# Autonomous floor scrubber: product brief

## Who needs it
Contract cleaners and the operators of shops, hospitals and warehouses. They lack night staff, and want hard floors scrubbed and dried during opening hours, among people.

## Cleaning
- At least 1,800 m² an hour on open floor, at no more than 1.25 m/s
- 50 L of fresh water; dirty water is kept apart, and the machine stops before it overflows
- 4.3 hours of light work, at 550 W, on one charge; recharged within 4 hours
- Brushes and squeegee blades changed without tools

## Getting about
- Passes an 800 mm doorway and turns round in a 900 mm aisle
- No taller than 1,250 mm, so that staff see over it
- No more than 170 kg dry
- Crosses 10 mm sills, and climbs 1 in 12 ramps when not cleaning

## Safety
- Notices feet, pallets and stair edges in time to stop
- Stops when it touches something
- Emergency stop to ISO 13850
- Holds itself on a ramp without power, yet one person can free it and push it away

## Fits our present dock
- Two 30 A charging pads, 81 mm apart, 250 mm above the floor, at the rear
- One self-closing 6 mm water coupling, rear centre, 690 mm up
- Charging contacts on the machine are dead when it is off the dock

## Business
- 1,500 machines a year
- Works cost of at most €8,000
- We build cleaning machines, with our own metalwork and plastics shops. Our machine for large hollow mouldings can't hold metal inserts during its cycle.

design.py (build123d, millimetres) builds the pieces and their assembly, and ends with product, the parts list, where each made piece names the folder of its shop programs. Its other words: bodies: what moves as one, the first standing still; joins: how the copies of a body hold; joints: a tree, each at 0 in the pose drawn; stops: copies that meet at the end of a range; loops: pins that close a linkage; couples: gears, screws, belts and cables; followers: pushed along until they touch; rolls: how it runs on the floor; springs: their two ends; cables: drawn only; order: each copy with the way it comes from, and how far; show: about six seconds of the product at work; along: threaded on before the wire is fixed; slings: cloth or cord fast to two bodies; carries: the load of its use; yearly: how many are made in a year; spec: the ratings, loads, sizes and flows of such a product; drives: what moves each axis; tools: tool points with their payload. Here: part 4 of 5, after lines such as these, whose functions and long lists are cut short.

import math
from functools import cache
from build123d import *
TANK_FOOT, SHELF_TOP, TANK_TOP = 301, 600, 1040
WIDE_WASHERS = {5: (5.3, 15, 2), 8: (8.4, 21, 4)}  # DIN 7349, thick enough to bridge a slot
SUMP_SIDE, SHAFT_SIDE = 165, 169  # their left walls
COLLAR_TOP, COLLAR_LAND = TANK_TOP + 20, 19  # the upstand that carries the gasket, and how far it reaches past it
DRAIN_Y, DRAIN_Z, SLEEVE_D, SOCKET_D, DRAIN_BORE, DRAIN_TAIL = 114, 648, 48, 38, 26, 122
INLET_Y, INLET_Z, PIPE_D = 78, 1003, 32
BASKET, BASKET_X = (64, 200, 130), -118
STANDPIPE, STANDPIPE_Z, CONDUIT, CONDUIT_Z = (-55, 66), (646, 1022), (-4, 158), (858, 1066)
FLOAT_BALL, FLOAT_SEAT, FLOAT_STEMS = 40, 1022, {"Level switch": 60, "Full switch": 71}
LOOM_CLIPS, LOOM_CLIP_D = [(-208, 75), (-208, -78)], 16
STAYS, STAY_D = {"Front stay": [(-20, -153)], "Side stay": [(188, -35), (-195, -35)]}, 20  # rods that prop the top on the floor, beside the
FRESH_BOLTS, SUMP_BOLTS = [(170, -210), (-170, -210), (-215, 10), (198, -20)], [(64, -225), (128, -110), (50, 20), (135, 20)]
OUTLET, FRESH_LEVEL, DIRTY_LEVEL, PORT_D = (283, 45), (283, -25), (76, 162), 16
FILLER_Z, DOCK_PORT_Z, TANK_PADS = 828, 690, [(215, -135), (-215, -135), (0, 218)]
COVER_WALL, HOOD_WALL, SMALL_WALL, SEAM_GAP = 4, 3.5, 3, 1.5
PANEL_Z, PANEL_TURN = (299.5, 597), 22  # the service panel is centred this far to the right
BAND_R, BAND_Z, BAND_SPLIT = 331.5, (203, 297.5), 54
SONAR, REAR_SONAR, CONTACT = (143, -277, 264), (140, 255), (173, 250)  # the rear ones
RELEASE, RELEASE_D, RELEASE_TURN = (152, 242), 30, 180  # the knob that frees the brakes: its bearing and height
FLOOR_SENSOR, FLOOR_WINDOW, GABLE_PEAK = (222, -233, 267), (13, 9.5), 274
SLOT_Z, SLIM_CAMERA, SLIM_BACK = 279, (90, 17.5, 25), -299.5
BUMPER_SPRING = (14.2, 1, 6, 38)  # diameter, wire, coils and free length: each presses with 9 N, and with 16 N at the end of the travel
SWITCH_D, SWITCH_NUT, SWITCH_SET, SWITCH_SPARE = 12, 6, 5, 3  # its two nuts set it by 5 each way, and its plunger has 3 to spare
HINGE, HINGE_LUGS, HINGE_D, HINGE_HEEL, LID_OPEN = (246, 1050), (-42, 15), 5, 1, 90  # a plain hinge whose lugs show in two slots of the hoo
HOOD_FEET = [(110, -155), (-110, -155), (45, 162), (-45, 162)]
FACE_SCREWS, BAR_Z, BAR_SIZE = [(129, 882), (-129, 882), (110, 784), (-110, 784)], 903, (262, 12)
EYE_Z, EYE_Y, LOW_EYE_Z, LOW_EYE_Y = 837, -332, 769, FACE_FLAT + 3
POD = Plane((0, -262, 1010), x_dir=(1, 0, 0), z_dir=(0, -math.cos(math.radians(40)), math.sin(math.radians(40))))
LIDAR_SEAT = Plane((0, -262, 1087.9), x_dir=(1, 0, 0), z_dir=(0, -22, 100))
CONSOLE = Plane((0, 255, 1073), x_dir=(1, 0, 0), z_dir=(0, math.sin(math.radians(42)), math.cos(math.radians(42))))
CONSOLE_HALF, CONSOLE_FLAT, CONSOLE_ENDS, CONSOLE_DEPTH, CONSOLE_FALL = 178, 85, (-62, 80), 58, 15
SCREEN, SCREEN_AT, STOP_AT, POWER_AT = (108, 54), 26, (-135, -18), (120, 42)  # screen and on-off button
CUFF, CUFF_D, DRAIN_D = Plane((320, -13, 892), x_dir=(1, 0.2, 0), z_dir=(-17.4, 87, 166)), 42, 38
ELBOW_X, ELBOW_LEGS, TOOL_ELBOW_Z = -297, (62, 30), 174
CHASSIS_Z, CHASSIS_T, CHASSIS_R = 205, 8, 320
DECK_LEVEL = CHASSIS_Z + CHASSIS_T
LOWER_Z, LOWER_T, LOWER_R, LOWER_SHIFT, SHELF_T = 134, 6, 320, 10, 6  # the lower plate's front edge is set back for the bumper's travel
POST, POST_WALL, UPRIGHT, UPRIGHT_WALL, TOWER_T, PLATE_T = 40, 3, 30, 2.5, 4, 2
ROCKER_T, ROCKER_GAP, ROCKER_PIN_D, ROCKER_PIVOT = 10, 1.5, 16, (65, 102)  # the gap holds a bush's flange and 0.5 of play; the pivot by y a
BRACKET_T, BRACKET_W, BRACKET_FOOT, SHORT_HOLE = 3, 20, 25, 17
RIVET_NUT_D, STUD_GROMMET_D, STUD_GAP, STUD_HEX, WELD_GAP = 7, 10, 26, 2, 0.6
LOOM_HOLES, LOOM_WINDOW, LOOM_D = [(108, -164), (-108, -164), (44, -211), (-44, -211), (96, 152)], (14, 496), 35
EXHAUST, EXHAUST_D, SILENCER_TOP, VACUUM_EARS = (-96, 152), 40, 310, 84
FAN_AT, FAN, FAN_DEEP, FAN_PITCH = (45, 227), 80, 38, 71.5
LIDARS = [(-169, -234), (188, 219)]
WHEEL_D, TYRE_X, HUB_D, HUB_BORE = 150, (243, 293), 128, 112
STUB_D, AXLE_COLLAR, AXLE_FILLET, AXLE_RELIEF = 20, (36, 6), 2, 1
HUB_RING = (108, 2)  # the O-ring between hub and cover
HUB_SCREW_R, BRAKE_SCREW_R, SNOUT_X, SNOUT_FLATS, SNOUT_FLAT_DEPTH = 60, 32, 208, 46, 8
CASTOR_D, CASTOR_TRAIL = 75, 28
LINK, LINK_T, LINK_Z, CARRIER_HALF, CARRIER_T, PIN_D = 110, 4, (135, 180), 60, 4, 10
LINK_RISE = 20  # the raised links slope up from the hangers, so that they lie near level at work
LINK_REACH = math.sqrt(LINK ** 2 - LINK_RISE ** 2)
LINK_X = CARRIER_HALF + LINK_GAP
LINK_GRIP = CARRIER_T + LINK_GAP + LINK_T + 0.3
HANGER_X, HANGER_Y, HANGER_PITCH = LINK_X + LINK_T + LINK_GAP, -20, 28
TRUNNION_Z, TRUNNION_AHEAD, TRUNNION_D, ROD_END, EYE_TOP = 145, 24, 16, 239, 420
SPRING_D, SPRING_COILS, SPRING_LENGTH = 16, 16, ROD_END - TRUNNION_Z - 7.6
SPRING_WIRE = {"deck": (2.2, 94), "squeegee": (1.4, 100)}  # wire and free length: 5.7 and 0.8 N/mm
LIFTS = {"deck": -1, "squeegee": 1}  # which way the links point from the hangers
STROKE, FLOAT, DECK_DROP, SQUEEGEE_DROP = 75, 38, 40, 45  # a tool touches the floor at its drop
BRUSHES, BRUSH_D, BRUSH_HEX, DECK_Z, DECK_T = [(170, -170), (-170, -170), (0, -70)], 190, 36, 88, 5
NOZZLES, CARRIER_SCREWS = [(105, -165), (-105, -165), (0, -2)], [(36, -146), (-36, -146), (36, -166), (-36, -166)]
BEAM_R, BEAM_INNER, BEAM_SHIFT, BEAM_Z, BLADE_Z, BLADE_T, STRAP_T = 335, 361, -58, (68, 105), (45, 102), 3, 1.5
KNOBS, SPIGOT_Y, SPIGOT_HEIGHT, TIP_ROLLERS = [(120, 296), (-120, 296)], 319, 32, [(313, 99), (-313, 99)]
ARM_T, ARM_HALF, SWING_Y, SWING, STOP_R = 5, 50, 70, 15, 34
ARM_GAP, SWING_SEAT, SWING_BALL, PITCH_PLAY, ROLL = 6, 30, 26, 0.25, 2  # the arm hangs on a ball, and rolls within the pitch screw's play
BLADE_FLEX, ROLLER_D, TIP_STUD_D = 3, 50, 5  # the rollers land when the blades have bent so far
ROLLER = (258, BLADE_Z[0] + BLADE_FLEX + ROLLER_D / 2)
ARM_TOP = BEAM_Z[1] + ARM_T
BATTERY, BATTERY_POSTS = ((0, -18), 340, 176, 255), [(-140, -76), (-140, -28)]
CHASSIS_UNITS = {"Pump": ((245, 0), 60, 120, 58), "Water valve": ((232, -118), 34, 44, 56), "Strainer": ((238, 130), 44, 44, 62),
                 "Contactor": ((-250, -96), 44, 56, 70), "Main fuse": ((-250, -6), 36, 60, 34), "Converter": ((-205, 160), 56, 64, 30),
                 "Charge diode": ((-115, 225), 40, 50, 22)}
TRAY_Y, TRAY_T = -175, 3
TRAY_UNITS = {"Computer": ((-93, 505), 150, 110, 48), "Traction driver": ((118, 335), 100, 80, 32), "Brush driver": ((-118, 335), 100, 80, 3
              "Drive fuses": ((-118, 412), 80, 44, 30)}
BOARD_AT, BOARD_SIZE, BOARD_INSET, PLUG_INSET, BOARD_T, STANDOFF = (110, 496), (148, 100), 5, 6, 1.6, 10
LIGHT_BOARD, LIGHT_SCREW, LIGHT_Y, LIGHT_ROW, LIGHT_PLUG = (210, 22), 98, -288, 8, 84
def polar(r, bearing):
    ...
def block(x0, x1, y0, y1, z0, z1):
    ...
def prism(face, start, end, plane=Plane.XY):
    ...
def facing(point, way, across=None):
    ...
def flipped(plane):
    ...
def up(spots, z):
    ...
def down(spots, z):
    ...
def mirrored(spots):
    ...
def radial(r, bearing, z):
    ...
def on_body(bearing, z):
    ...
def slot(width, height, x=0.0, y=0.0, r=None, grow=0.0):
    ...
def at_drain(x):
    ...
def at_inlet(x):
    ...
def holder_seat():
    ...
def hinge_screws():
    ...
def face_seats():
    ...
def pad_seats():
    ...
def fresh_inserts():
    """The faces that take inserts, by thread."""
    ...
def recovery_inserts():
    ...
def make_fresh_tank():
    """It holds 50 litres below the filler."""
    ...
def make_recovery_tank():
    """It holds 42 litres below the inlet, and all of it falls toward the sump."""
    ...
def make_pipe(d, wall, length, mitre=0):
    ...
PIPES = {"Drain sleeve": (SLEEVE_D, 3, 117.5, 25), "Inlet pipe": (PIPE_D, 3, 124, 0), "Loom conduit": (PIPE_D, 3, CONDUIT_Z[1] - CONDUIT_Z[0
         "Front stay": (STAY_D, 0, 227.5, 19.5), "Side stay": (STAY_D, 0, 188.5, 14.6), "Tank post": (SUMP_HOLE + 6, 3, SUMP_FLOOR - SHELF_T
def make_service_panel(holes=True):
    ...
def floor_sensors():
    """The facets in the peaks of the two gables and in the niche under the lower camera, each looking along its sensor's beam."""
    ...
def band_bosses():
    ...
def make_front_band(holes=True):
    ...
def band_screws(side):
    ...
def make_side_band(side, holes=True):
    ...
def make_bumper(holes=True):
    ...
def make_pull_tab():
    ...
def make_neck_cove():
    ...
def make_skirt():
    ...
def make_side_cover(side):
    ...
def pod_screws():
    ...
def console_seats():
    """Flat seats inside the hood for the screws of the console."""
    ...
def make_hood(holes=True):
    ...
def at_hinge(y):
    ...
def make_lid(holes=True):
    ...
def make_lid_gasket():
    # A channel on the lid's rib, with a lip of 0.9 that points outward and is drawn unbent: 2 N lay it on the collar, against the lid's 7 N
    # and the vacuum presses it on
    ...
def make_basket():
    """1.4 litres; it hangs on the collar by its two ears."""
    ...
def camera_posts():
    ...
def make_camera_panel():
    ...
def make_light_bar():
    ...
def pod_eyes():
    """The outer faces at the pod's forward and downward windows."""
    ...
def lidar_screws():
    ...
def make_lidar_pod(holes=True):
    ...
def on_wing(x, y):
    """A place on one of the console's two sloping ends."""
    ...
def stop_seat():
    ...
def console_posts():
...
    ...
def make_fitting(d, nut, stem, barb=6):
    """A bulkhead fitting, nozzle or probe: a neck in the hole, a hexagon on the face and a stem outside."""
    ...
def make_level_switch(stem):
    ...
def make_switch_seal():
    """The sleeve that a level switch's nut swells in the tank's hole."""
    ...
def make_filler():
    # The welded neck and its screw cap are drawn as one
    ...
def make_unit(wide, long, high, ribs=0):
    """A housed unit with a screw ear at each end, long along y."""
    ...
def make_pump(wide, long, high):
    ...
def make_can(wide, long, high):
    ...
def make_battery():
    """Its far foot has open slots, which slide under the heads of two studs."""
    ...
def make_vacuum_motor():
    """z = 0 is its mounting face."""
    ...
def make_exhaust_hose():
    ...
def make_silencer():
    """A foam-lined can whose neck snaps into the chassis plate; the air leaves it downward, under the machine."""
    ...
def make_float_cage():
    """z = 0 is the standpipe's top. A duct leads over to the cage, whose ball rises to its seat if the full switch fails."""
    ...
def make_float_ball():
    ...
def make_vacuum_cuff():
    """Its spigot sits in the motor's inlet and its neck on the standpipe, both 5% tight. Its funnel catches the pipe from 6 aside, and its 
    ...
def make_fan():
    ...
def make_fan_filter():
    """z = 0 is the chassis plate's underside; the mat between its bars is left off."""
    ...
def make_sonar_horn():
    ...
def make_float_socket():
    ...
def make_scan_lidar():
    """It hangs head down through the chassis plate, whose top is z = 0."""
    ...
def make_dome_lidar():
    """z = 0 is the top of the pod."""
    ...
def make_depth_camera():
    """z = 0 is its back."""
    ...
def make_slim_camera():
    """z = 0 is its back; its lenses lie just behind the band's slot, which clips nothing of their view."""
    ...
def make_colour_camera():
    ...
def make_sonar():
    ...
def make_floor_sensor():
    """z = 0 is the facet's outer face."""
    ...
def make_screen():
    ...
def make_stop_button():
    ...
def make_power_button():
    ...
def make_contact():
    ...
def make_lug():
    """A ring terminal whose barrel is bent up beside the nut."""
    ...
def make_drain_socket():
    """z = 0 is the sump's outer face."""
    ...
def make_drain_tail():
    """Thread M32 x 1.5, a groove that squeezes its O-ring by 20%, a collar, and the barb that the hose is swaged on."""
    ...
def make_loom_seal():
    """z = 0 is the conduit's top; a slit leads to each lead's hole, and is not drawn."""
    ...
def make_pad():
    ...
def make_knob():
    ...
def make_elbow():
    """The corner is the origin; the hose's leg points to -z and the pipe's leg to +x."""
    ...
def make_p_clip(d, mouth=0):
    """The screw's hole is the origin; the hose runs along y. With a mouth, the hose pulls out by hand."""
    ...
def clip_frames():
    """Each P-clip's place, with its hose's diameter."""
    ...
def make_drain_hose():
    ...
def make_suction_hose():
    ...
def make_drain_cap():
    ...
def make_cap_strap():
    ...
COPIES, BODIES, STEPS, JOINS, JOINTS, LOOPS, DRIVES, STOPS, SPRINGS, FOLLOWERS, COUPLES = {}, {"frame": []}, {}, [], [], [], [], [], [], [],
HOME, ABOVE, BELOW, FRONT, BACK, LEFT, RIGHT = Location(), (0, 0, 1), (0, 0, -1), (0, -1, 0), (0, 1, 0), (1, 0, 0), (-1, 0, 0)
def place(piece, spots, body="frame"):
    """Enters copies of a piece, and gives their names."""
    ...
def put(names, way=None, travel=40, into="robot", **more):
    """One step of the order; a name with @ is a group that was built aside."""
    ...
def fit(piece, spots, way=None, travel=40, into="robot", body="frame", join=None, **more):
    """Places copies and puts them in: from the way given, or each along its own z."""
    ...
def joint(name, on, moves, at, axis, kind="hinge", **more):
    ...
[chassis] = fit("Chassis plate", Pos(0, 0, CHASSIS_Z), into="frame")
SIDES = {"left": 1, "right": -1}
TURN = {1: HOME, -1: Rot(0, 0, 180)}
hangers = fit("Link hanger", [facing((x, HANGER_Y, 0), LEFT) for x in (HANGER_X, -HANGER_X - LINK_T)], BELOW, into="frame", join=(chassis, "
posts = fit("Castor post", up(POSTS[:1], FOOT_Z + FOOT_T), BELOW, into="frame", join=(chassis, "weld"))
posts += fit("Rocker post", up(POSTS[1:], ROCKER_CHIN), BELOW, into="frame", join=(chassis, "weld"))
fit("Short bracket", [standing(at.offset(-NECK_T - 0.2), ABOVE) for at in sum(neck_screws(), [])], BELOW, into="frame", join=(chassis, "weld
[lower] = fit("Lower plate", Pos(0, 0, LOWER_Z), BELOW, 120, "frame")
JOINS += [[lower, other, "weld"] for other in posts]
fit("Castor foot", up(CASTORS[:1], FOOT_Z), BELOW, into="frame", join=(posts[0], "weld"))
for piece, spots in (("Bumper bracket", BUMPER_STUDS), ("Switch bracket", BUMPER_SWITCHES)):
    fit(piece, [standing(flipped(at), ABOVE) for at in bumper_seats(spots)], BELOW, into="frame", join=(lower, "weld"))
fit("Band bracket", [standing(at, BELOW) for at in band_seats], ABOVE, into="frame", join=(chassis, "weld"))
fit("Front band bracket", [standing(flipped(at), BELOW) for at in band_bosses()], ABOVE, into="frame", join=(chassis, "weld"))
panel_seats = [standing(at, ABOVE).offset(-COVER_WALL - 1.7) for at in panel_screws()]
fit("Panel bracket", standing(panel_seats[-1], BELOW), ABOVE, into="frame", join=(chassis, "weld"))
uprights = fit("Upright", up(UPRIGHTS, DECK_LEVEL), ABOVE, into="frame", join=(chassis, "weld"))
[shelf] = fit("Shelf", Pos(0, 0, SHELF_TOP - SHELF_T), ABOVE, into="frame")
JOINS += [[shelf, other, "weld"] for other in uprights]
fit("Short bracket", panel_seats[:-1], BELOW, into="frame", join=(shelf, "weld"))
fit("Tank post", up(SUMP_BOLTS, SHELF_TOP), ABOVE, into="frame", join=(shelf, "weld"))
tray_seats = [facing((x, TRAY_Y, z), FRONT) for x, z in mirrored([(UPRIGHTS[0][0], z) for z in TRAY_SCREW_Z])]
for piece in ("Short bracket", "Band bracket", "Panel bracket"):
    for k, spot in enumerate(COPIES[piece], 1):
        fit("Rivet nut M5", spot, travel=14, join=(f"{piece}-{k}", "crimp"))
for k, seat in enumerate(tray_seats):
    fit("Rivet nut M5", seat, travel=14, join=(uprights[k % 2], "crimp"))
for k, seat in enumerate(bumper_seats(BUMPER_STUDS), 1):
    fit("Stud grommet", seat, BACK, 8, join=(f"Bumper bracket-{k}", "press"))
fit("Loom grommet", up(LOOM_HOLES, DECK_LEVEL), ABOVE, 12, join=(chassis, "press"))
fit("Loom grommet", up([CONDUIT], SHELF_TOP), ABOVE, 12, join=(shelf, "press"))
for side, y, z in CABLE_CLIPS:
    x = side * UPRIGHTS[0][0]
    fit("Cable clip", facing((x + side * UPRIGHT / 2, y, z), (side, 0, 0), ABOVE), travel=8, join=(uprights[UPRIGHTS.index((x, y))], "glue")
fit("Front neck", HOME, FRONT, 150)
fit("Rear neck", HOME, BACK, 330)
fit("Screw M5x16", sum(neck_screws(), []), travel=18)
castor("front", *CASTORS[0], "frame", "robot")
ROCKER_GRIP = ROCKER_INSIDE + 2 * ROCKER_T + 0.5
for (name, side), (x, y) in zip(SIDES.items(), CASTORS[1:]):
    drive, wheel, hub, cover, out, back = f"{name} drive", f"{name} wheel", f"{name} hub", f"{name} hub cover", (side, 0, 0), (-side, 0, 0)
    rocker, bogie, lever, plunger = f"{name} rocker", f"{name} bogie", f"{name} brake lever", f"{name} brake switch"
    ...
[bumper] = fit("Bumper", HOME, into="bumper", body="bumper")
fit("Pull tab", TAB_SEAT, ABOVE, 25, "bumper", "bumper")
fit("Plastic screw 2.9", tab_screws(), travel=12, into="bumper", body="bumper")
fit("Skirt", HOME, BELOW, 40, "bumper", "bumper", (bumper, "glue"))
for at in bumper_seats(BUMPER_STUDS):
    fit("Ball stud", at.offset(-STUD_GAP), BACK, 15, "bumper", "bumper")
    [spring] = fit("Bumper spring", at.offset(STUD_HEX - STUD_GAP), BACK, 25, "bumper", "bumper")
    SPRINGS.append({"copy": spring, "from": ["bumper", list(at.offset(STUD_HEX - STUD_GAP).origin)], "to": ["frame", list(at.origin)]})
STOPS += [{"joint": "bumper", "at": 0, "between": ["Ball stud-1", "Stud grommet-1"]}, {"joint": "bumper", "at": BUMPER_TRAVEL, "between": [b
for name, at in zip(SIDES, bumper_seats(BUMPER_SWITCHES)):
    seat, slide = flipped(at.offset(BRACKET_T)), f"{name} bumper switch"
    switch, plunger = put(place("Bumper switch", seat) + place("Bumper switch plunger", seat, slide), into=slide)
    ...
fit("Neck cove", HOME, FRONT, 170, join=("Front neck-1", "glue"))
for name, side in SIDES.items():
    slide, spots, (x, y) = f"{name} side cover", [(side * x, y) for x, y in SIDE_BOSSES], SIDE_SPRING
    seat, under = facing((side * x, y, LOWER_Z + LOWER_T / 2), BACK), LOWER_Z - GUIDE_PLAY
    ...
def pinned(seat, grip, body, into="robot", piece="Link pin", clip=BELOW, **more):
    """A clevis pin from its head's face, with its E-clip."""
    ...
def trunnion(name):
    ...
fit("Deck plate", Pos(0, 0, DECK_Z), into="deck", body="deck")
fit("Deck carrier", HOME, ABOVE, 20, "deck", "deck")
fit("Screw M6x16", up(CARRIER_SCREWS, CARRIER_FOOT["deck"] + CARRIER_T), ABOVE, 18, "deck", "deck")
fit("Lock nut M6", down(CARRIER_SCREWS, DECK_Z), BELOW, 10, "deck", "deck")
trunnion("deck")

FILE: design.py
for name, (x, y) in zip(("left brush", "right brush", "middle brush"), BRUSHES):
    flange = Pos(x, y, DECK_Z + DECK_T)
    motor = place("Brush gearmotor", flange, "deck") + place("Brush gearmotor shaft", flange, name)
    put(motor, ABOVE, 30, "deck")
    fit("Screw M5x12", down(motor_bolts(x, y), DECK_Z), BELOW, 14, "deck", "deck")
    low = DECK_Z - 2 - HUB_HEIGHT
    fit("Brush hub", Pos(x, y, low), BELOW, 20, "deck", name)
    fit("Pot magnet", Pos(x, y, low), BELOW, 10, "deck", name)
    fit("Countersunk screw", down([(x, y)], low - 5), BELOW, 18, "deck", name)  # with thread locker, like all screws of the drives, castors and lifts that have no lock nut
    joint(name, "deck", name, (x, y, DECK_Z), ABOVE)
    DRIVES.append({"joint": name, "by": motor, "rated": 4, "peak": 10, "speed": 1200})
fit("Nozzle", up(NOZZLES, DECK_Z + DECK_T), ABOVE, 15, "deck", "deck")

# The squeegee's carrier and swing arm. The arm hangs on a ball: it swings, rolls with the floor, and takes its pitch from the screw behind the ball.
# The rollers are set up in their slots as the blades wear.
[carrier] = fit("Squeegee carrier", HOME, into="squeegee", body="squeegee")
trunnion("squeegee")
pitch, centre = up([(0, SWING_Y + STOP_R)], ARM_TOP + PITCH_PLAY)[0], up([(0, SWING_Y)], ARM_TOP - ARM_T / 2)[0]
[stop] = fit("Pitch screw", pitch, BELOW, 14, "squeegee", "squeegee")
fit("Jam nut M8", Pos(0, SWING_Y + STOP_R, CARRIER_FOOT["squeegee"] + CARRIER_T), ABOVE, 10, "squeegee", "squeegee")
[arm] = fit("Swing arm", HOME, into="arm", body="swing arm")
race, ball = put(place("Swing bearing", centre, "swing arm") + place("Swing ball", centre, "swing ball"), BELOW, 14, "arm")
JOINS.append([race, arm, "snap"])
put(["@arm"], BELOW, 30, "squeegee")
fit("E-clip 8", pitch.offset(0.05 - PITCH_GRIP - PITCH_GROOVE[1]), BACK, 12, "squeegee", "squeegee")
fit("Swing pin", centre.offset(-SWING_JOURNAL / 2), BELOW, 40, "squeegee", "squeegee")
fit("Lock nut M10", Pos(0, SWING_Y, CARRIER_FOOT["squeegee"] + CARRIER_T), ABOVE, 15, "squeegee", "squeegee")
joint("squeegee swing", "squeegee", "swing ball", centre.origin, ABOVE, range=[-SWING, SWING], holds_by="load")
joint("squeegee roll", "swing ball", "swing arm", centre.origin, BACK, range=[-ROLL, ROLL], holds_by="load", after={"squeegee lift": SQUEEGEE_DROP / 2})
STOPS += [{"joint": f"squeegee {name}", "at": way * end, "between": [arm, stop]} for name, end in (("swing", SWING), ("roll", ROLL)) for way in (-1, 1)]

for name, side in SIDES.items():
    tab = facing((side * ROLLER_X, *ROLLER), (side, 0, 0))
    axle, behind_tab = tab.offset(1.6 + 8), flipped(tab.offset(-ARM_T))
    fit("Washer M8", [tab, behind_tab], travel=10, into="squeegee", body="swing arm")
    fit("Support roller", axle, axle.z_dir, 20, "squeegee", f"{name} support roller")
    fit("Roller screw", axle.offset(8), axle.z_dir, 32, "squeegee", "swing arm")
    fit("Jam nut M8", behind_tab.offset(1.6), travel=10, into="squeegee", body="swing arm")
    joint(f"{name} support roller", "swing arm", f"{name} support roller", axle.origin, LEFT)

# The two lifts: four links, and an actuator that pushes through a spring
for name in ("squeegee", "deck"):
    fixed, pivot, y = lift_y(name)
    way, case, ram, bar = LIFTS[name], f"{name} actuator", f"{name} ram", f"{name} trunnion"
    swing = round(math.degrees(math.asin(LINK_RISE / LINK) + math.asin((STROKE - LINK_RISE) / LINK)) + 0.5, 1)
    for level, z in zip(("lower", "upper"), LINK_Z):
        for side_name, side in SIDES.items():
            link = f"{name} {level} {side_name} link"
            [plate] = fit("Link", Plane((side * LINK_X, fixed, z - LINK_RISE), x_dir=(0, way * LINK_REACH, LINK_RISE), z_dir=(side, 0, 0)), into=link, body=link)
            bushes = [facing((side * (LINK_X + LINK_T), fixed, z - LINK_RISE), (side, 0, 0)), facing((side * LINK_X, pivot, z), (-side, 0, 0))]
            fit("Bush", bushes, travel=8, into=link, body=link, join=(plate, "press"))
            put(["@" + link], (side, 0, 0), 10, name)
            pinned(facing((side * (CARRIER_HALF - CARRIER_T), pivot, z), (-side, 0, 0)), LINK_GRIP, name, name, clip=(0, -way, 0))
            joint(link, "frame", link, (side * (LINK_X + LINK_T / 2), fixed, z - LINK_RISE), LEFT, range=sorted((0, -way * swing)))
            if (level, side) == ("lower", 1):
                joint(f"{name} level", link, name, (LINK_X + LINK_T / 2, pivot, z), LEFT, range=sorted((0, way * swing)))
            else:
                LOOPS.append({"between": [link, name], "at": [side * (LINK_X + LINK_T / 2), pivot, z], "axis": list(LEFT)})
    put(["@" + name], BELOW, 220)
    for z in LINK_Z[::-1]:
        for side in (1, -1):
            pinned(facing((side * (HANGER_X + LINK_T), fixed, z - LINK_RISE), (side, 0, 0)), LINK_GRIP, "frame", clip=(0, way, 0), path=[[42 * side, 0, 0], [0, 0, -200]])
    fit("Washer M8", Pos(0, y, TRUNNION_Z + 6), ABOVE, 100, body=bar)
    [spring] = fit(f"{name.title()} spring", Pos(0, y, TRUNNION_Z + 7.6), ABOVE, 100, body=ram)
    spot = Pos(0, y) * TURN[way]
    fit("Actuator bracket", [Pos(0, y, DECK_LEVEL) * TURN[s] for s in (1, -1)], ABOVE, 20)
    fit("Screw M6x10", up([at for at in tower_bolts() if abs(at[1] - y) < 20], DECK_LEVEL + 4), path=[[0, 0, 30], [0, 260 * way, 0]])
    actuator = place("Actuator", spot, case) + place("Actuator rod", spot, ram)
    put(actuator, ABOVE, 30)
    pinned(facing((26, y, EYE_TOP), LEFT), 52.2, "frame", piece="Actuator pin", clip=ABOVE)
    [hanger] = fit("Lift screw", down([(0, y)], TRUNNION_Z - 6), BELOW, 120, body=ram)
    joint(f"{name} actuator tilt", "frame", case, (0, y, EYE_TOP), LEFT, range=[-4, 4])
    joint(f"{name} lift", case, ram, (0, y, ROD_END + 40), BELOW, "slide", range=[0, STROKE])
    joint(f"{name} float", ram, bar, (0, y, TRUNNION_Z), ABOVE, "slide", range=[0, FLOAT], after={f"{name} lift": STROKE})
    FOLLOWERS.append({"joint": f"{name} float", "between": [BODIES[bar][0], hanger], "toward": -1})
    LOOPS.append({"between": [bar, name], "at": [CARRIER_HALF - CARRIER_T / 2, y, TRUNNION_Z], "axis": list(LEFT)})
    SPRINGS.append({"copy": spring, "from": [ram, [0, y, ROD_END]], "to": [bar, [0, y, TRUNNION_Z + 7.6]]})
    DRIVES.append({"joint": f"{name} lift", "by": actuator, "rated": 500, "peak": 750, "speed": 10, "brake": True})
for name, (x, y), magnet in zip(("left brush", "right brush", "middle brush"), BRUSHES, range(1, 4)):
    socket = Pos(x, y, DECK_Z - 7 - HUB_HEIGHT)
    brush, keeper = put(place("Brush", socket, name) + place("Brush keeper", socket, name), BELOW, 20)
    JOINS.append([keeper, f"Pot magnet-{magnet}", "magnet"])

# Squeegee
[beam] = fit("Squeegee beam", HOME, into="beam", body="swing arm")
fit("Insert M6", up(KNOBS, BEAM_Z[1]), ABOVE, 14, "beam", "swing arm", (beam, "press"))
fit("Rivet nut M5", strap_screws(True) + strap_screws(False), travel=14, into="beam", body="swing arm", join=(beam, "crimp"))
for name, rear, way in (("Rear", True, BACK), ("Front", False, FRONT)):  # a blade is changed, or turned end for end, without a tool
    fit(f"{name} blade", HOME, way, 60, "beam", "swing arm")
    fit(f"{name} strap", HOME, ABOVE if rear else way, 60, "beam", "swing arm")
    fit("Thumb screw", strap_screws(rear, BLADE_T + STRAP_T + (0 if rear else 0.14)), travel=18, into="beam", body="swing arm")
for name, at in zip(SIDES, up(TIP_ROLLERS, BEAM_Z[1])):
    put(place("Tip roller stud", at, "swing arm") + place("Tip roller", at.offset(4.5), f"{name} tip roller"), ABOVE, 14, "beam")
    JOINS.append([f"Tip roller stud-{len(COPIES['Tip roller stud'])}", beam, "press"])
    joint(f"{name} tip roller", "swing arm", f"{name} tip roller", at.offset(4.5).origin, ABOVE)
fit("Elbow", Plane((0, SPIGOT_Y, TOOL_ELBOW_Z), x_dir=RIGHT, z_dir=ABOVE), ABOVE, 30, "beam", "swing arm", (beam, "press"))
put(["@beam"], BACK, 120)
fit("Knob", up(KNOBS, ARM_TOP), ABOVE, 18, body="swing arm")


def unit(name):
    centre, wide, long, high = CHASSIS_UNITS[name]
    fit(name, Pos(*centre, DECK_LEVEL), ABOVE, 30)
    fit("Screw M5x8", up(ears(centre, long), DECK_LEVEL + 3), ABOVE, 90 if name == "Converter" else 12)


# Water works, scanners and vacuum motor, whose wet air leaves by a hose through the chassis plate
BESIDE_BATTERY = ("Contactor", "Main fuse")
fit("Battery stud", up(battery_bolts()[::2], DECK_LEVEL + 3.2), ABOVE, 12)
for name in CHASSIS_UNITS:
    if name not in BESIDE_BATTERY:
        unit(name)
for x, y in LIDARS:
    fit("Scan lidar", facing((x, y, DECK_LEVEL), ABOVE, (-y, x, 0)), ABOVE, 45)
    fit("Screw M5x8", up(lidar_bolts(x, y), DECK_LEVEL + 3), ABOVE, 12)
[vacuum] = fit("Vacuum motor", Pos(*STANDPIPE, SHELF_TOP - SHELF_T), path=[[0, 0, -2], [0, 400, 0]])
fit("Screw M5x8", down(vacuum_bolts(), SHELF_TOP - SHELF_T - 3), BELOW, 12)  # reached from the bay once the battery is out
[silencer] = fit("Silencer", Pos(*EXHAUST), join=(chassis, "snap"), path=[[0, 0, 110], [0, 260, 0]])
[duct] = fit("Exhaust hose", HOME, join=(vacuum, "press"), in_place="threaded")
JOINS.append([duct, silencer, "press"])
[cuff] = fit("Vacuum cuff", Pos(*STANDPIPE), ABOVE, 24, join=(vacuum, "press"))

# Cooling: the fan draws filtered air from the scan gap, outside the neck, and blows it up the back of the bay, past the vacuum motor's intake and over
fit("Fan", Pos(*FAN_AT, DECK_LEVEL), ABOVE, 20)
fit("Screw M4x45", up(fan_bolts(), DECK_LEVEL + FAN_DEEP), ABOVE, 48)
fit("Fan filter", Pos(*FAN_AT, CHASSIS_Z), BELOW, 10, join=(chassis, "magnet"))


def level_switch(piece, seat, way, tank, into):
    switch, seal = put(place(piece, seat) + place(f"{piece} seal", seat), way, FLOAT_STEMS[piece] + 5, into)
    JOINS.append([seal, tank, "press"])


# Tanks; their pipes and stays are hot-air welded in, and their ports spin-welded
# The inserts are set hot into closed bosses, over their whole length, since the moulding machine holds none
[fresh] = fit("Fresh tank", HOME, into="fresh tank")
for size, seats in fresh_inserts().items():
    fit(f"Tank insert M{size}", seats, travel=20, into="fresh tank", join=(fresh, "press"))
fit("Water port", down([OUTLET], TANK_FOOT) + [on_body(180, DOCK_PORT_Z).offset(0.6)], travel=14, into="fresh tank", join=(fresh, "weld"))
level_switch("Level switch", down([FRESH_LEVEL], TANK_FOOT), BELOW, fresh, "fresh tank")
fit("Filler cap", on_body(180, FILLER_Z).offset(0.1), travel=16, into="fresh tank", join=(fresh, "weld"))
fit("Tank pad", pad_seats(), travel=10, into="fresh tank", join=(fresh, "press"))
fit("Drain sleeve", facing((SHAFT_SIDE + 1.5, DRAIN_Y, DRAIN_Z), LEFT, BACK), LEFT, 130, "fresh tank", join=(fresh, "weld"))
put(["@fresh tank"], ABOVE, 330)
WASHER_Z = SHELF_TOP - SHELF_T - WIDE_WASHERS[8][2]
fit("Wide washer M8", up(FRESH_BOLTS, WASHER_Z), BELOW, 6)
fit("Screw M8x20", down(FRESH_BOLTS, WASHER_Z), BELOW, 22)
[dirty] = fit("Recovery tank", HOME, into="recovery tank")
for size, seats in recovery_inserts().items():
    fit(f"Tank insert M{size}", seats, travel=20, into="recovery tank", join=(dirty, "press"))
for piece, spots in STAYS.items():
    fit(piece, [facing((x, y, TANK_TOP + 1), BELOW, BACK) for x, y in spots], ABOVE, 240, "recovery tank", join=(dirty, "weld"))
level_switch("Full switch", up([DIRTY_LEVEL], TANK_TOP), ABOVE, dirty, "recovery tank")
fit("Drain socket", at_drain(SUMP_SIDE), LEFT, 18, "recovery tank", join=(dirty, "weld"))
[inlet] = fit("Inlet pipe", flipped(at_inlet(ELBOW_X + 17.5)), RIGHT, 130, "recovery tank", join=(dirty, "weld"))
[conduit] = fit("Loom conduit", Pos(*CONDUIT, CONDUIT_Z[0]), ABOVE, 190, "recovery tank", join=(dirty, "weld"))
[standpipe] = fit("Standpipe", Pos(*STANDPIPE, STANDPIPE_Z[0]), BELOW, 180, "recovery tank", join=(dirty, "weld"))
cage, socket, ball = put([place(f"Float {piece}", Pos(*STANDPIPE, STANDPIPE_Z[1]))[0] for piece in ("cage", "socket", "ball")], ABOVE, 100, "recovery tank")
JOINS += [[socket, standpipe, "press"], [socket, cage, "press"], [cuff, standpipe, "press"]]
put(["@recovery tank"], ABOVE, 320)
fit("Wide washer M8", up(SUMP_BOLTS, WASHER_Z), BELOW, 6)
fit("Screw M8x50", down(SUMP_BOLTS, WASHER_Z), path=[[0, 0, -62], [0, -420, 0]])
fit("Debris basket", Pos(BASKET_X, 0, COLLAR_TOP), ABOVE, 140, join=(dirty, "rests"))
fit("Loom seal", Pos(*CONDUIT, CONDUIT_Z[1]), ABOVE, 14, join=(conduit, "press"))
fit("Loom clip", up(LOOM_CLIPS, TANK_TOP), ABOVE, 20)
fit("Screw M5x10", up(LOOM_CLIPS, TANK_TOP + 2), ABOVE, 14)

# The battery slides in from the right, under two studs, and takes two screws on the open side. It is charged in place; to renew it,
# the service panel and the right band come off, and contactor and fuse block are laid aside on their leads
fit("Battery", Pos(*BATTERY[0], DECK_LEVEL), RIGHT, 540)
fit("Screw M6x10", up(battery_bolts()[1::2], DECK_LEVEL + 3), ABOVE, 12)
for name in BESIDE_BATTERY:
    unit(name)

# Electronics
TRAY = Plane((0, TRAY_Y, 0), x_dir=LEFT, z_dir=FRONT)
[tray] = fit("Electronics tray", TRAY, into="electronics")
fit("Standoff", [TRAY.location * Pos(BOARD_AT[0] + x, BOARD_AT[1] + z) for x, z in board_holes()], BACK, 14, "electronics", join=(tray, "press"))
fit("Loom grommet", flipped(Plane(TRAY.location * Pos(*LOOM_WINDOW))), BACK, 12, "electronics", join=(tray, "press"))
fit("Power board", TRAY.location * Pos(*BOARD_AT, STANDOFF), FRONT, 20, "electronics")
fit("Screw M3x8", [TRAY.location * Pos(BOARD_AT[0] + x, BOARD_AT[1] + z, STANDOFF + BOARD_T) for x, z in board_holes()], FRONT, 12, "electronics")
for name, spots in tray_units().items():
    fit("Rivet nut M5", [TRAY.location * Pos(x, z, TRAY_T) for x, z in spots], FRONT, 14, "electronics", join=(tray, "crimp"))
    fit(name, TRAY.location * Pos(*TRAY_UNITS[name][0], TRAY_T) * Rot(0, 0, 90), FRONT, 20, "electronics")
    fit("Screw M5x16", [TRAY.location * Pos(x, z, TRAY_T + 3) for x, z in spots], FRONT, 18, "electronics")
put(["@electronics"], FRONT, 180)
fit("Screw M5x16", [seat.offset(TRAY_T) for seat in tray_seats], FRONT, 18)
fit("Camera bracket", HOME, into="lower camera")
fit("Slim depth camera", facing((0, SLIM_BACK, slim_screws()[0].origin.Z), FRONT), FRONT, 20, "lower camera")
fit("Screw M3x6", slim_screws(), BACK, 10, "lower camera")
put(["@lower camera"], FRONT, 60)
fit("Screw M5x8", up(CAMERA_BOLTS, DECK_LEVEL + 2), ABOVE, 12)

# Camera panel
[face] = fit("Camera panel", HOME, into="camera panel")
fit("Light bar", HOME, FRONT, 30, "camera panel", join=(face, "glue"))
fit("Colour camera", facing((0, LOW_EYE_Y + SMALL_WALL, LOW_EYE_Z), FRONT), BACK, 20, "camera panel", join=(face, "glue"))
back = camera_posts()[0].origin.Y
fit("Depth camera", facing((0, back, EYE_Z), FRONT), BACK, 40, "camera panel")
fit("Camera plate", facing((0, back, EYE_Z), BACK), BACK, 20, "camera panel")
fit("Screw M3x6", [facing((x, back + 2, EYE_Z), BACK) for x in CAMERA_TAPS], BACK, 10, "camera panel")
fit("Plastic screw 2.9", [at.offset(2) for at in camera_posts()], BACK, 12, "camera panel")
LIGHT = facing((0, LIGHT_Y + BOARD_T, BAR_Z - LIGHT_ROW), FRONT)
fit("Light board", LIGHT, BACK, 30, "camera panel")
fit("Plastic screw 2.9", [facing(LIGHT.from_local_coords(spot), BACK) for spot in LIGHT_HOLES], BACK, 12, "camera panel")
put(["@camera panel"], FRONT, 90)
fit("Screw M5x12", [at.offset(3) for at in face_seats()], FRONT, 70)

# Hood with the lidar pod and the console, then the lid
[pod] = fit("Lidar pod", HOME, into="pod")
fit("Dome lidar", LIDAR_SEAT, -LIDAR_SEAT.z_dir, 45, "pod")
fit("Screw M3x8", lidar_screws(), LIDAR_SEAT.z_dir, 10, "pod")
for at in pod_eyes():
    fit("Colour camera", at.offset(-SMALL_WALL), -at.z_dir, 10, "pod", join=(pod, "glue"))
[console] = fit("Console", HOME, into="console")
fit("Screen", CONSOLE.location * Pos(0, SCREEN_AT), -CONSOLE.z_dir, 60, "console", join=(console, "glue"))
fit("Stop button", stop_seat(), travel=42, into="console")
fit("Power button", on_wing(*POWER_AT), travel=28, into="console")
fit("Button nut", [flipped(on_wing(*at).offset(-SMALL_WALL)) for at in (STOP_AT, POWER_AT)], travel=40, into="console")
fit("Console plate", CONSOLE.offset(-CONSOLE_DEPTH - 2), -CONSOLE.z_dir, 20, "console")
fit("Plastic screw 2.9", [at.offset(PLATE_T) for at in console_posts()], -CONSOLE.z_dir, 15, "console")
fit("Hood", HOME, into="hood")
put(["@pod"], POD.z_dir, 50, "hood")
fit("Screw M5x16", [at.offset(3.35) for at in pod_screws()], travel=20, into="hood")
fit("Lock nut M5", [flipped(at.offset(-HOOD_WALL - 0.06)) for at in pod_screws()], travel=14, into="hood")
put(["@console"], CONSOLE.z_dir, 60, "hood")
fit("Plastic screw 4.2", console_seats(), -CONSOLE.z_dir, 22, "hood")
fit("Hinge bracket", Pos(HINGE[0], sum(HINGE_LUGS) / 2, TANK_TOP), ABOVE, 20)
fit("Screw M5x8", [at.offset(1.5) for at in hinge_screws()], ABOVE, 12)
put(["@hood"], ABOVE, 200)
fit("Wide washer M5", up(HOOD_FEET, TANK_TOP + HOOD_WALL), ABOVE, 14)
fit("Screw M5x12", up(HOOD_FEET, TANK_TOP + HOOD_WALL + WIDE_WASHERS[5][2]), ABOVE, 14)
[lid] = fit("Lid", HOME, into="lid", body="lid")
fit("Lid gasket", HOME, BELOW, 12, "lid", "lid", (lid, "press"))
put(["@lid"], ABOVE, 90)
fit("Hinge pin", at_hinge(HINGE_LUGS[0] - 6.5), BACK, 210, join=("Hinge bracket-1", "press"))
joint("lid", "frame", "lid", at_hinge(sum(HINGE_LUGS) / 2).origin, BACK, range=[0, LID_OPEN], holds_by="hand")
[cord] = fit("Lid cord", HOME, in_place="tied")
JOINS += [[cord, lid, "tie"], [cord, dirty, "tie"]]
STOPS += [{"joint": "lid", "at": 0, "between": [lid, dirty]}, {"joint": "lid", "at": LID_OPEN, "between": [lid, "Hood-1"]}]

# Sensor band and service panel
[band] = fit("Front band", HOME, into="front band")
fit("Sonar", [facing(p, FRONT) for p in mirrored([SONAR])], BACK, 20, "front band", join=(band, "glue"))
for at in floor_sensors():
    fit("Floor sensor", at, -at.z_dir, 12, "front band", join=(band, "glue"))
    fit("Sensor window", at, travel=20, into="front band", join=(band, "glue"))
put(["@front band"], FRONT, 150)
fit("Plastic screw 4.2", [at.offset(BRACKET_T) for at in band_bosses()], path=[[0, 18, 0], [0, 0, 60], [0, -120, 0]])
for name, side in SIDES.items():
    [band] = fit(f"{name.title()} band", HOME, into=f"{name} band")
    sonar, contact = radial(BAND_R, side * REAR_SONAR[0], REAR_SONAR[1]), radial(BAND_R, side * CONTACT[0], CONTACT[1])
    fit("Sonar", sonar, -sonar.z_dir, 20, f"{name} band", join=(band, "glue"))
    fit("Sonar horn", sonar, travel=8, into=f"{name} band", join=(band, "glue"))
    fit("Charge contact", contact, travel=30, into=f"{name} band")
    for piece, depth in (("Washer M8", 0.1), ("Nut M8", 1.7), ("Cable lug", 8.5), ("Lock nut M8", 10)):  # the lug is clamped between two nuts, not through the plastic
        fit(piece, flipped(contact.offset(-COVER_WALL - depth)), travel=26, into=f"{name} band")
    if side > 0:  # with its key, half a turn of the knob draws both brakes open, so that the robot can be pushed; each brake's lever then opens the stop chain
        release = radial(BAND_R, *RELEASE)
        knob = put(place("Release body", release) + place("Release knob", release, "release knob"), release.z_dir, 45, f"{name} band")
        fit("Release nut", flipped(release.offset(-COVER_WALL - 0.62)), travel=42, into=f"{name} band")
        joint("brake release", "frame", "release knob", release.origin, release.z_dir, range=[0, RELEASE_TURN], holds_by=knob)
    put([f"@{name} band"], (*polar(1, side * (BAND_SPLIT + 180) / 2), 0), 100)
    fit("Screw M5x16", [at.offset(-2) for at in band_screws(side)], travel=18)
fit("Panel washer", panel_seats, travel=8)
fit("Service panel", HOME, (*polar(1, -PANEL_TURN), 0), 320)
fit("Screw M5x16", [at.offset(COVER_WALL - 0.3) for at in panel_seats], travel=18)

# Hoses
for (at, d), piece in zip(clip_frames(), ("Drain clip", "Suction clip", "Suction clip")):
    fit(piece, at, travel=20)
    fit("Screw M5x10", at.offset(2), travel=14)
fit("Cuff holder", HOME, holder_seat().z_dir, 30)
fit("Screw M5x12", holder_seat().offset(4), travel=14)
[elbow] = fit("Elbow", Pos(ELBOW_X, INLET_Y, INLET_Z), RIGHT, 30, join=(inlet, "press"))
fit("Suction hose", HOME, join=(elbow, "press"), in_place="threaded")  # both hoses are drawn through their clips
[tail] = fit("Drain tail", at_drain(SUMP_SIDE), into="drain")  # the hose comes with its tail, and is turned to screw that home
fit("Drain seal", at_drain(SUMP_SIDE - 0.7), RIGHT, 18, "drain")
put(["@drain"], LEFT, 170)
[hose] = fit("Drain hose", HOME, join=(tail, "crimp"), in_place="threaded")
fit("Drain cap", CUFF, travel=55, join=(hose, "press"))
fit("Cap strap", CUFF, join=(hose, "press"), in_place="opened")  # its rings are stretched over cuff and cap


def tray_size(name):
    centre, long, wide, high = TRAY_UNITS[name]
    return wide, long, high


def copies(piece, part):
    return [spot * part for spot in COPIES[piece]]


if __name__ == "__main__":
    assembly = Compound(children=[
        *copies("Chassis plate", make_chassis_plate()),  # Chassis plate
        *copies("Rocker", make_rocker()),  # Rocker
        *copies("Link hanger", make_hanger()),  # Link hanger
        *copies("Castor post", make_castor_post()),  # Castor post
        *copies("Lower plate", make_lower_plate()),  # Lower plate
        *copies("Castor foot", make_castor_foot()),  # Castor foot
        *copies("Short bracket", make_bracket(*BRACKETS["Short bracket"])),  # Short bracket
        *copies("Band bracket", make_bracket(*BRACKETS["Band bracket"])),  # Band bracket
        *copies("Panel bracket", make_bracket(*BRACKETS["Panel bracket"])),  # Panel bracket
        *copies("Bumper bracket", make_bracket(*BRACKETS["Bumper bracket"])),  # Bumper bracket
        *copies("Front band bracket", make_bracket(*BRACKETS["Front band bracket"])),  # Front band bracket
        *copies("Upright", make_upright()),  # Upright
        *copies("Shelf", make_shelf()),  # Shelf
        *copies("Front neck", make_neck(True)),  # Front neck
        *copies("Rear neck", make_neck(False)),  # Rear neck
        *copies("Axle", make_axle()),  # Axle
        *copies("Hub cover", make_hub_cover()),  # Hub cover
        *copies("Wheel hub", make_wheel_hub()),  # Wheel hub
        *copies("Tyre", make_tyre()),  # Tyre
        *copies("Bumper", make_bumper()),  # Bumper
        *copies("Pull tab", make_pull_tab()),  # Pull tab
        *copies("Skirt", make_skirt()),  # Skirt
        *copies("Left side cover", make_side_cover(1)),  # Left side cover
        *copies("Right side cover", make_side_cover(-1)),  # Right side cover
        *copies("Deck plate", make_deck_plate()),  # Deck plate
        *copies("Brush hub", make_brush_hub()),  # Brush hub
        *copies("Deck carrier", make_carrier("deck")),  # Deck carrier
        *copies("Squeegee carrier", make_carrier("squeegee")),  # Squeegee carrier
        *copies("Swing arm", make_swing_arm()),  # Swing arm
        *copies("Swing pin", make_swing_pin()),  # Swing pin
        *copies("Trunnion", make_trunnion()),  # Trunnion
        *copies("Link", make_link()),  # Link
        *copies("Actuator bracket", make_tower_bracket()),  # Actuator bracket
        *copies("Deck spring", make_spring(SPRING_D, SPRING_WIRE["deck"][0], SPRING_LENGTH)),  # Deck spring
        *copies("Squeegee spring", make_spring(SPRING_D, SPRING_WIRE["squeegee"][0], SPRING_LENGTH)),  # Squeegee spring
        *copies("Squeegee beam", make_squeegee_beam()),  # Squeegee beam
        *copies("Rear blade", make_blade(True)),  # Rear blade
        *copies("Front blade", make_blade(False)),  # Front blade
        *copies("Rear strap", make_strap(True)),  # Rear strap
        *copies("Front strap", make_strap(False)),  # Front strap
        *copies("Fresh tank", make_fresh_tank()),  # Fresh tank
        *copies("Recovery tank", make_recovery_tank()),  # Recovery tank
        *copies("Drain sleeve", make_pipe(*PIPES["Drain sleeve"])),  # Drain sleeve
        *copies("Inlet pipe", make_pipe(*PIPES["Inlet pipe"])),  # Inlet pipe
        *copies("Loom conduit", make_pipe(*PIPES["Loom conduit"])),  # Loom conduit
        *copies("Standpipe", make_pipe(*PIPES["Standpipe"])),  # Standpipe
        *copies("Lid gasket", make_lid_gasket()),  # Lid gasket
        *copies("Debris basket", make_basket()),  # Debris basket
        *copies("Electronics tray", make_tray()),  # Electronics tray
        *copies("Power board", make_board(BOARD_SIZE, board_holes())),  # Power board
        *copies("Light board", make_board(LIGHT_BOARD, LIGHT_HOLES)),  # Light board
        *copies("Camera bracket", make_camera_bracket()),  # Camera bracket
        *copies("Camera plate", make_camera_plate()),  # Camera plate
        *copies("Camera panel", make_camera_panel()),  # Camera panel
        *copies("Light bar", make_light_bar()),  # Light bar
        *copies("Lidar pod", make_lidar_pod()),  # Lidar pod
        *copies("Console", make_console()),  # Console
        *copies("Console plate", make_console_plate()),  # Console plate
        *copies("Hood", make_hood()),  # Hood
        *copies("Hinge bracket", make_hinge_bracket()),  # Hinge bracket
        *copies("Lid", make_lid()),  # Lid
        *copies("Front band", make_front_band()),  # Front band
        *copies("Left band", make_side_band(1)),  # Left band
        *copies("Right band", make_side_band(-1)),  # Right band
        *copies("Service panel", make_service_panel()),  # Service panel
        *copies("Cuff holder", make_cuff_holder()),  # Cuff holder
        *copies("Switch bracket", make_bracket(*BRACKETS["Switch bracket"])),  # Switch bracket
        *copies("Tank post", make_pipe(*PIPES["Tank post"])),  # Tank post
        *copies("Front stay", make_pipe(*PIPES["Front stay"])),  # Front stay
        *copies("Side stay", make_pipe(*PIPES["Side stay"])),  # Side stay
        *copies("Neck cove", make_neck_cove()),  # Neck cove

        *copies("Bumper spring", make_spring(*BUMPER_SPRING[:2], STUD_GAP - STUD_HEX)),  # Bumper spring
        *copies("Rocker cheek", make_rocker_cheek()),  # Rocker cheek
        *copies("Rocker web", make_rocker_web()),  # Rocker web
        *copies("Rocker post", make_rocker_post()),  # Rocker post
        *copies("Pitch screw", make_pitch_screw()),  # Pitch screw
        *copies("Screw M3x6", make_screw("ISO7380", 3, 6)),  # Screw M3x6
        *copies("Screw M3x8", make_screw("ISO7380", 3, 8)),  # Screw M3x8
        *copies("Screw M4x16", make_screw("ISO4762", 4, 16)),  # Screw M4x16
        *copies("Screw M4x45", make_screw("ISO4762", 4, 45)),  # Screw M4x45
        *copies("Screw M5x8", make_screw("ISO7380", 5, 8)),  # Screw M5x8
        *copies("Screw M5x10", make_screw("ISO7380", 5, 10)),  # Screw M5x10
        *copies("Screw M5x12", make_screw("ISO7380", 5, 12)),  # Screw M5x12
        *copies("Screw M5x16", make_screw("ISO7380", 5, 16)),  # Screw M5x16
        *copies("Screw M6x10", make_screw("ISO4762", 6, 10)),  # Screw M6x10
        *copies("Screw M6x20", make_screw("ISO4762", 6, 20)),  # Screw M6x20
        *copies("Screw M6x16", make_screw("ISO4762", 6, 16)),  # Screw M6x16
        *copies("Screw M8x12", make_screw("ISO4762", 8, 12)),  # Screw M8x12
        *copies("Screw M8x20", make_screw("ISO4762", 8, 20)),  # Screw M8x20
        *copies("Screw M8x50", make_screw("ISO4762", 8, 50)),  # Screw M8x50
        *copies("Countersunk screw", make_screw("ISO10642", 5, 16)),  # Countersunk screw
        *copies("Plastic screw 2.9", make_screw("TAPPING", 2.9, 9.5)),  # Plastic screw 2.9
        *copies("Thumb screw", make_thumb_screw()),  # Thumb screw
        *copies("Plastic screw 4.2", make_screw("TAPPING", 4.2, 13)),  # Plastic screw 4.2
        *copies("Plastic screw 4.2x19", make_screw("TAPPING", 4.2, 19)),  # Plastic screw 4.2x19
        *copies("Axle nut", make_nut(STUB_D, 30, 18, 6)),  # Axle nut
        *copies("Lock nut M6", make_nut(6, 10, 5.2, 1.8)),  # Lock nut M6
        *copies("Jam nut M8", make_nut(8, 13, 4)),  # Jam nut M8
        *copies("Lock nut M10", make_nut(10, 16, 8.4, 3)),  # Lock nut M10
        *copies("Lock nut M5", make_nut(5, 8, 4.7, 1.5)),  # Lock nut M5
        *copies("Nut M8", make_nut(8, 13, 6.8)),  # Nut M8
        *copies("Lock nut M8", make_nut(8, 13, 6.8, 2.4)),  # Lock nut M8
        *copies("Switch nut", make_nut(SWITCH_D, 18, SWITCH_NUT)),  # Switch nut
        *copies("Washer M8", make_ring(8.4, 16, 0, 1.6)),  # Washer M8
        *copies("Wide washer M5", make_ring(*WIDE_WASHERS[5][:2], 0, WIDE_WASHERS[5][2])),  # Wide washer M5
        *copies("Wide washer M8", make_ring(*WIDE_WASHERS[8][:2], 0, WIDE_WASHERS[8][2])),  # Wide washer M8
        *copies("E-clip 8", make_clip(8, 16, 1)),  # E-clip 8
        *copies("E-clip 12", make_clip(12, 23, 1.3)),  # E-clip 12
        *copies("Standoff", make_ring(3, 4.2, 0, STANDOFF)),  # Standoff
        *copies("Insert M6", make_ring(6, 7, -10, 0)),  # Insert M6
        *copies("Hinge pin", spun([(0, 0), (2, 0), (2.5, 0.5), (2.5, 69.5), (2, 70), (0, 70)])),  # Hinge pin
        *copies("Bearing 6004 inner", make_ring(20, 27, 0, 12)),  # Bearing 6004 inner
        *copies("Bearing 6004 outer", make_ring(27.1, 42, 0, 12)),  # Bearing 6004 outer
        *copies("Bearing 6002 inner", make_ring(15, 20.4, 0, 9)),  # Bearing 6002 inner
        *copies("Bearing 6002 outer", make_ring(20.5, 32, 0, 9)),  # Bearing 6002 outer
        *copies("Castor plate", make_castor_plate()),  # Castor plate
        *copies("Castor fork", make_castor_fork()),  # Castor fork
        *copies("Castor wheel", make_roller(CASTOR_D, 26, 10)),  # Castor wheel
        *copies("Brake", make_brake()),  # Brake
        *copies("Brake disc", make_brake_disc()),  # Brake disc
        *copies("Brake lever", make_brake_lever()),  # Brake lever
        *copies("Brake switch plunger", make_brake_plunger()),  # Brake switch plunger
        *copies("Release body", make_release_body()),  # Release body
        *copies("Release knob", make_release_knob()),  # Release knob
        *copies("Release nut", make_ring(RELEASE_D, 40, 0, 7)),  # Release nut
        *copies("Axle lock nut", make_axle_lock_nut()),  # Axle lock nut
        *copies("Cable seal", make_cable_seal()),  # Cable seal
        *copies("Lip seal", make_ring(25.04, 35, SNOUT_X + 1, SNOUT_X + 8)),  # Lip seal
        *copies("Hub seal", built([Solid.make_torus(sum(HUB_RING) / 2, HUB_RING[1] / 2)])),  # Hub seal
        *copies("Encoder ring", make_ring(46, 56, TYRE_X[0] + 2, TYRE_X[0] + 4)),  # Encoder ring
        *copies("Encoder head", built([block(20, 29, -8, 8, 248, 252)])),  # Encoder head
        *copies("Key", make_key()),  # Key
        *copies("Stator", make_stator()),  # Stator
        *copies("Magnet ring", make_magnet_ring()),  # Magnet ring
        *copies("Brush gearmotor", make_gearmotor()),  # Brush gearmotor
        *copies("Brush gearmotor shaft", make_gearmotor_shaft()),  # Brush gearmotor shaft
        *copies("Pot magnet", make_pot_magnet()),  # Pot magnet
        *copies("Brush", make_brush()),  # Brush
        *copies("Brush keeper", make_keeper()),  # Brush keeper
        *copies("Nozzle", make_fitting(10, 14, 22)),  # Nozzle
        *copies("Swing bearing", make_swing_bearing()),  # Swing bearing
        *copies("Swing ball", make_swing_ball()),  # Swing ball
        *copies("Support roller", make_roller(ROLLER_D, 15.6, 10)),  # Support roller
        *copies("Roller screw", make_shoulder_screw(10, 16, 8, 13, 16)),  # Roller screw
        *copies("Lift screw", make_shoulder_screw(8, ROD_END - TRUNNION_Z + 6, 6, 11, 13)),  # Lift screw
        *copies("Bush", make_bush()),  # Bush
        *copies("Rocker bush", make_bush(ROCKER_PIN_D, ROCKER_T)),  # Rocker bush
        *copies("Cover guide", make_cover_guide()),  # Cover guide
        *copies("Link pin", make_clevis_pin(LINK_GRIP)),  # Link pin
        *copies("Rocker pin", make_clevis_pin(ROCKER_GRIP, ROCKER_PIN_D, CLIP_GROOVE)),  # Rocker pin
        *copies("Actuator pin", make_clevis_pin(52.2)),  # Actuator pin
        *copies("Actuator", make_actuator()),  # Actuator
        *copies("Actuator rod", make_actuator_rod()),  # Actuator rod
        *copies("Tip roller stud", spun([(0, -10), (TIP_STUD_D / 2, -10), (TIP_STUD_D / 2, 0), (4, 0), (4, 8.7), (6, 8.7), (6, 10), (0, 10)])),  # Tip roller stud
        *copies("Tip roller", make_roller(28, 8, 8)),  # Tip roller
        *copies("Elbow", make_elbow()),  # Elbow
        *copies("Knob", make_knob()),  # Knob
        *copies("Battery", make_battery()),  # Battery
        *copies("Battery stud", make_shoulder_screw(8, 3.2, 6, 8, 16)),  # Battery stud
        *copies("Pump", make_pump(*CHASSIS_UNITS["Pump"][1:])),  # Pump
        *copies("Water valve", make_can(*CHASSIS_UNITS["Water valve"][1:])),  # Water valve
        *copies("Strainer", make_can(*CHASSIS_UNITS["Strainer"][1:])),  # Strainer
        *copies("Contactor", make_can(*CHASSIS_UNITS["Contactor"][1:])),  # Contactor
        *copies("Main fuse", make_unit(*CHASSIS_UNITS["Main fuse"][1:])),  # Main fuse
        *copies("Converter", make_unit(*CHASSIS_UNITS["Converter"][1:], 6)),  # Converter
        *copies("Computer", make_unit(*tray_size("Computer"), 12)),  # Computer
        *copies("Traction driver", make_unit(*tray_size("Traction driver"), 8)),  # Traction driver
        *copies("Brush driver", make_unit(*tray_size("Brush driver"), 8)),  # Brush driver
        *copies("Drive fuses", make_unit(*tray_size("Drive fuses"))),  # Drive fuses
        *copies("Scan lidar", make_scan_lidar()),  # Scan lidar
        *copies("Dome lidar", make_dome_lidar()),  # Dome lidar
        *copies("Depth camera", make_depth_camera()),  # Depth camera
        *copies("Slim depth camera", make_slim_camera()),  # Slim depth camera
        *copies("Colour camera", make_colour_camera()),  # Colour camera
        *copies("Sonar", make_sonar()),  # Sonar
        *copies("Sonar horn", make_sonar_horn()),  # Sonar horn
        *copies("Floor sensor", make_floor_sensor()),  # Floor sensor
        *copies("Sensor window", built([prism(slot(*FLOOR_WINDOW, r=1), 0.05, 0.85)])),  # Sensor window
        *copies("Screen", make_screen()),  # Screen
        *copies("Stop button", make_stop_button()),  # Stop button
        *copies("Button nut", make_ring(22, 29, 0, 6)),  # Button nut
        *copies("Charge contact", make_contact()),  # Charge contact
        *copies("Cable lug", make_lug()),  # Cable lug
        *copies("Vacuum motor", make_vacuum_motor()),  # Vacuum motor
        *copies("Exhaust hose", make_exhaust_hose()),  # Exhaust hose
        *copies("Silencer", make_silencer()),  # Silencer
        *copies("Vacuum cuff", make_vacuum_cuff()),  # Vacuum cuff
        *copies("Fan", make_fan()),  # Fan
        *copies("Fan filter", make_fan_filter()),  # Fan filter
        *copies("Float cage", make_float_cage()),  # Float cage
        *copies("Float socket", make_float_socket()),  # Float socket
        *copies("Float ball", make_float_ball()),  # Float ball
        *copies("Rivet nut M5", make_rivet_nut()),  # Rivet nut M5
        *copies("Ball stud", make_ball_stud()),  # Ball stud
        *copies("Bumper switch", make_bumper_switch()),  # Bumper switch
        *copies("Bumper switch plunger", make_switch_plunger()),  # Bumper switch plunger
        *copies("Stud grommet", make_stud_grommet()),  # Stud grommet
        *copies("Loom grommet", make_loom_grommet()),  # Loom grommet
        *copies("Cable clip", make_cable_clip()),  # Cable clip
        *copies("Loom clip", make_p_clip(LOOM_CLIP_D)),  # Loom clip
        *copies("Loom seal", make_loom_seal()),  # Loom seal
        *copies("Lid cord", make_lid_cord()),  # Lid cord
        *copies("Charge diode", make_unit(*CHASSIS_UNITS["Charge diode"][1:], 4)),  # Charge diode
        *copies("Power button", make_power_button()),  # Power button
        *copies("Tank insert M8", make_insert(8)),  # Tank insert M8
        *copies("Tank insert M5", make_insert(5)),  # Tank insert M5
        *copies("Water port", make_fitting(PORT_D, 22, 18)),  # Water port
        *copies("Level switch", make_level_switch(FLOAT_STEMS["Level switch"])),  # Level switch
        *copies("Level switch seal", make_switch_seal()),  # Level switch seal
        *copies("Full switch", make_level_switch(FLOAT_STEMS["Full switch"])),  # Full switch
        *copies("Full switch seal", make_switch_seal()),  # Full switch seal
        *copies("Filler cap", make_filler()),  # Filler cap
        *copies("Tank pad", make_pad()),  # Tank pad
        *copies("Drain socket", make_drain_socket()),  # Drain socket
        *copies("Drain tail", make_drain_tail()),  # Drain tail
        *copies("Drain seal", built([Solid.make_torus(16.25, 1.25)])),  # Drain seal
        *copies("Panel washer", make_ring(4.9, 14, 0, 2)),  # Panel washer
        *copies("Drain clip", make_p_clip(DRAIN_D, 28)),  # Drain clip
        *copies("Suction clip", make_p_clip(PIPE_D)),  # Suction clip
        *copies("Suction hose", make_suction_hose()),  # Suction hose
        *copies("Drain hose", make_drain_hose()),  # Drain hose
        *copies("Drain cap", make_drain_cap()),  # Drain cap
        *copies("Cap strap", make_cap_strap()),  # Cap strap
    ])


def thread(d, start, end, male=False, pitch=None):
    return {"male": male, "d": d, "pitch": pitch or {3: 0.5, 5: 0.8, 6: 1, 8: 1.25}[d], "from": list(start), "to": list(end)}


def made(piece, material, finish, **more):
    return piece, {"folder": piece.lower().replace(" ", "_"), "material": material, "finish": finish, **more}


def bought(piece, name, finish="stainless steel", material=None, grams=None, threads=None, rattles=False):
    more = {"material": material, "grams": grams, "threads": threads, "rattles": rattles}
    return piece, {"bought": name, "finish": finish, **{word: value for word, value in more.items() if value}}


BRAKE = "spring-applied brake 24 V 10 W, 12 N m, enclosed IP65, with hand release and its positive-opening monitoring switch"
BRAKE_RELEASE = "key-locked cam knob for two Bowden cables, 10 mm of pull in half a turn"
BUMPER_SWITCH = "three-position plunger switch M12, 24 V 3 A, 20 mm of travel, closed only from 3 to 7 mm, IP67"
SWING_BEARING = "flanged spherical plain bearing 16x30x17, polymer, clip-in"
FLOAT_VALVE = "float shut-off with 40 mm ball and rubber socket for a 40 mm pipe"
PIECES = dict([
    made("Chassis plate", "mild steel S235", "#2b2f33 paint"),
    made("Rocker", "mild steel S235", "#2b2f33 paint"),
    made("Link hanger", "mild steel S235", "#2b2f33 paint"),
    made("Castor post", "mild steel S235", "#2b2f33 paint"),
    made("Lower plate", "mild steel S235", "#2b2f33 paint"),
    made("Castor foot", "mild steel S235", "#2b2f33 paint"),
    made("Short bracket", "mild steel S235", "#2b2f33 paint"),
    made("Band bracket", "mild steel S235", "#2b2f33 paint"),
    made("Panel bracket", "mild steel S235", "#2b2f33 paint"),
    made("Bumper bracket", "mild steel S235", "#2b2f33 paint"),
    made("Front band bracket", "mild steel S235", "#2b2f33 paint"),
    made("Upright", "mild steel S235", "#2b2f33 paint"),
    made("Shelf", "mild steel S235", "#2b2f33 paint"),
    made("Front neck", "steel DC01", "#2b2f33 paint"),
    made("Rear neck", "steel DC01", "#2b2f33 paint"),
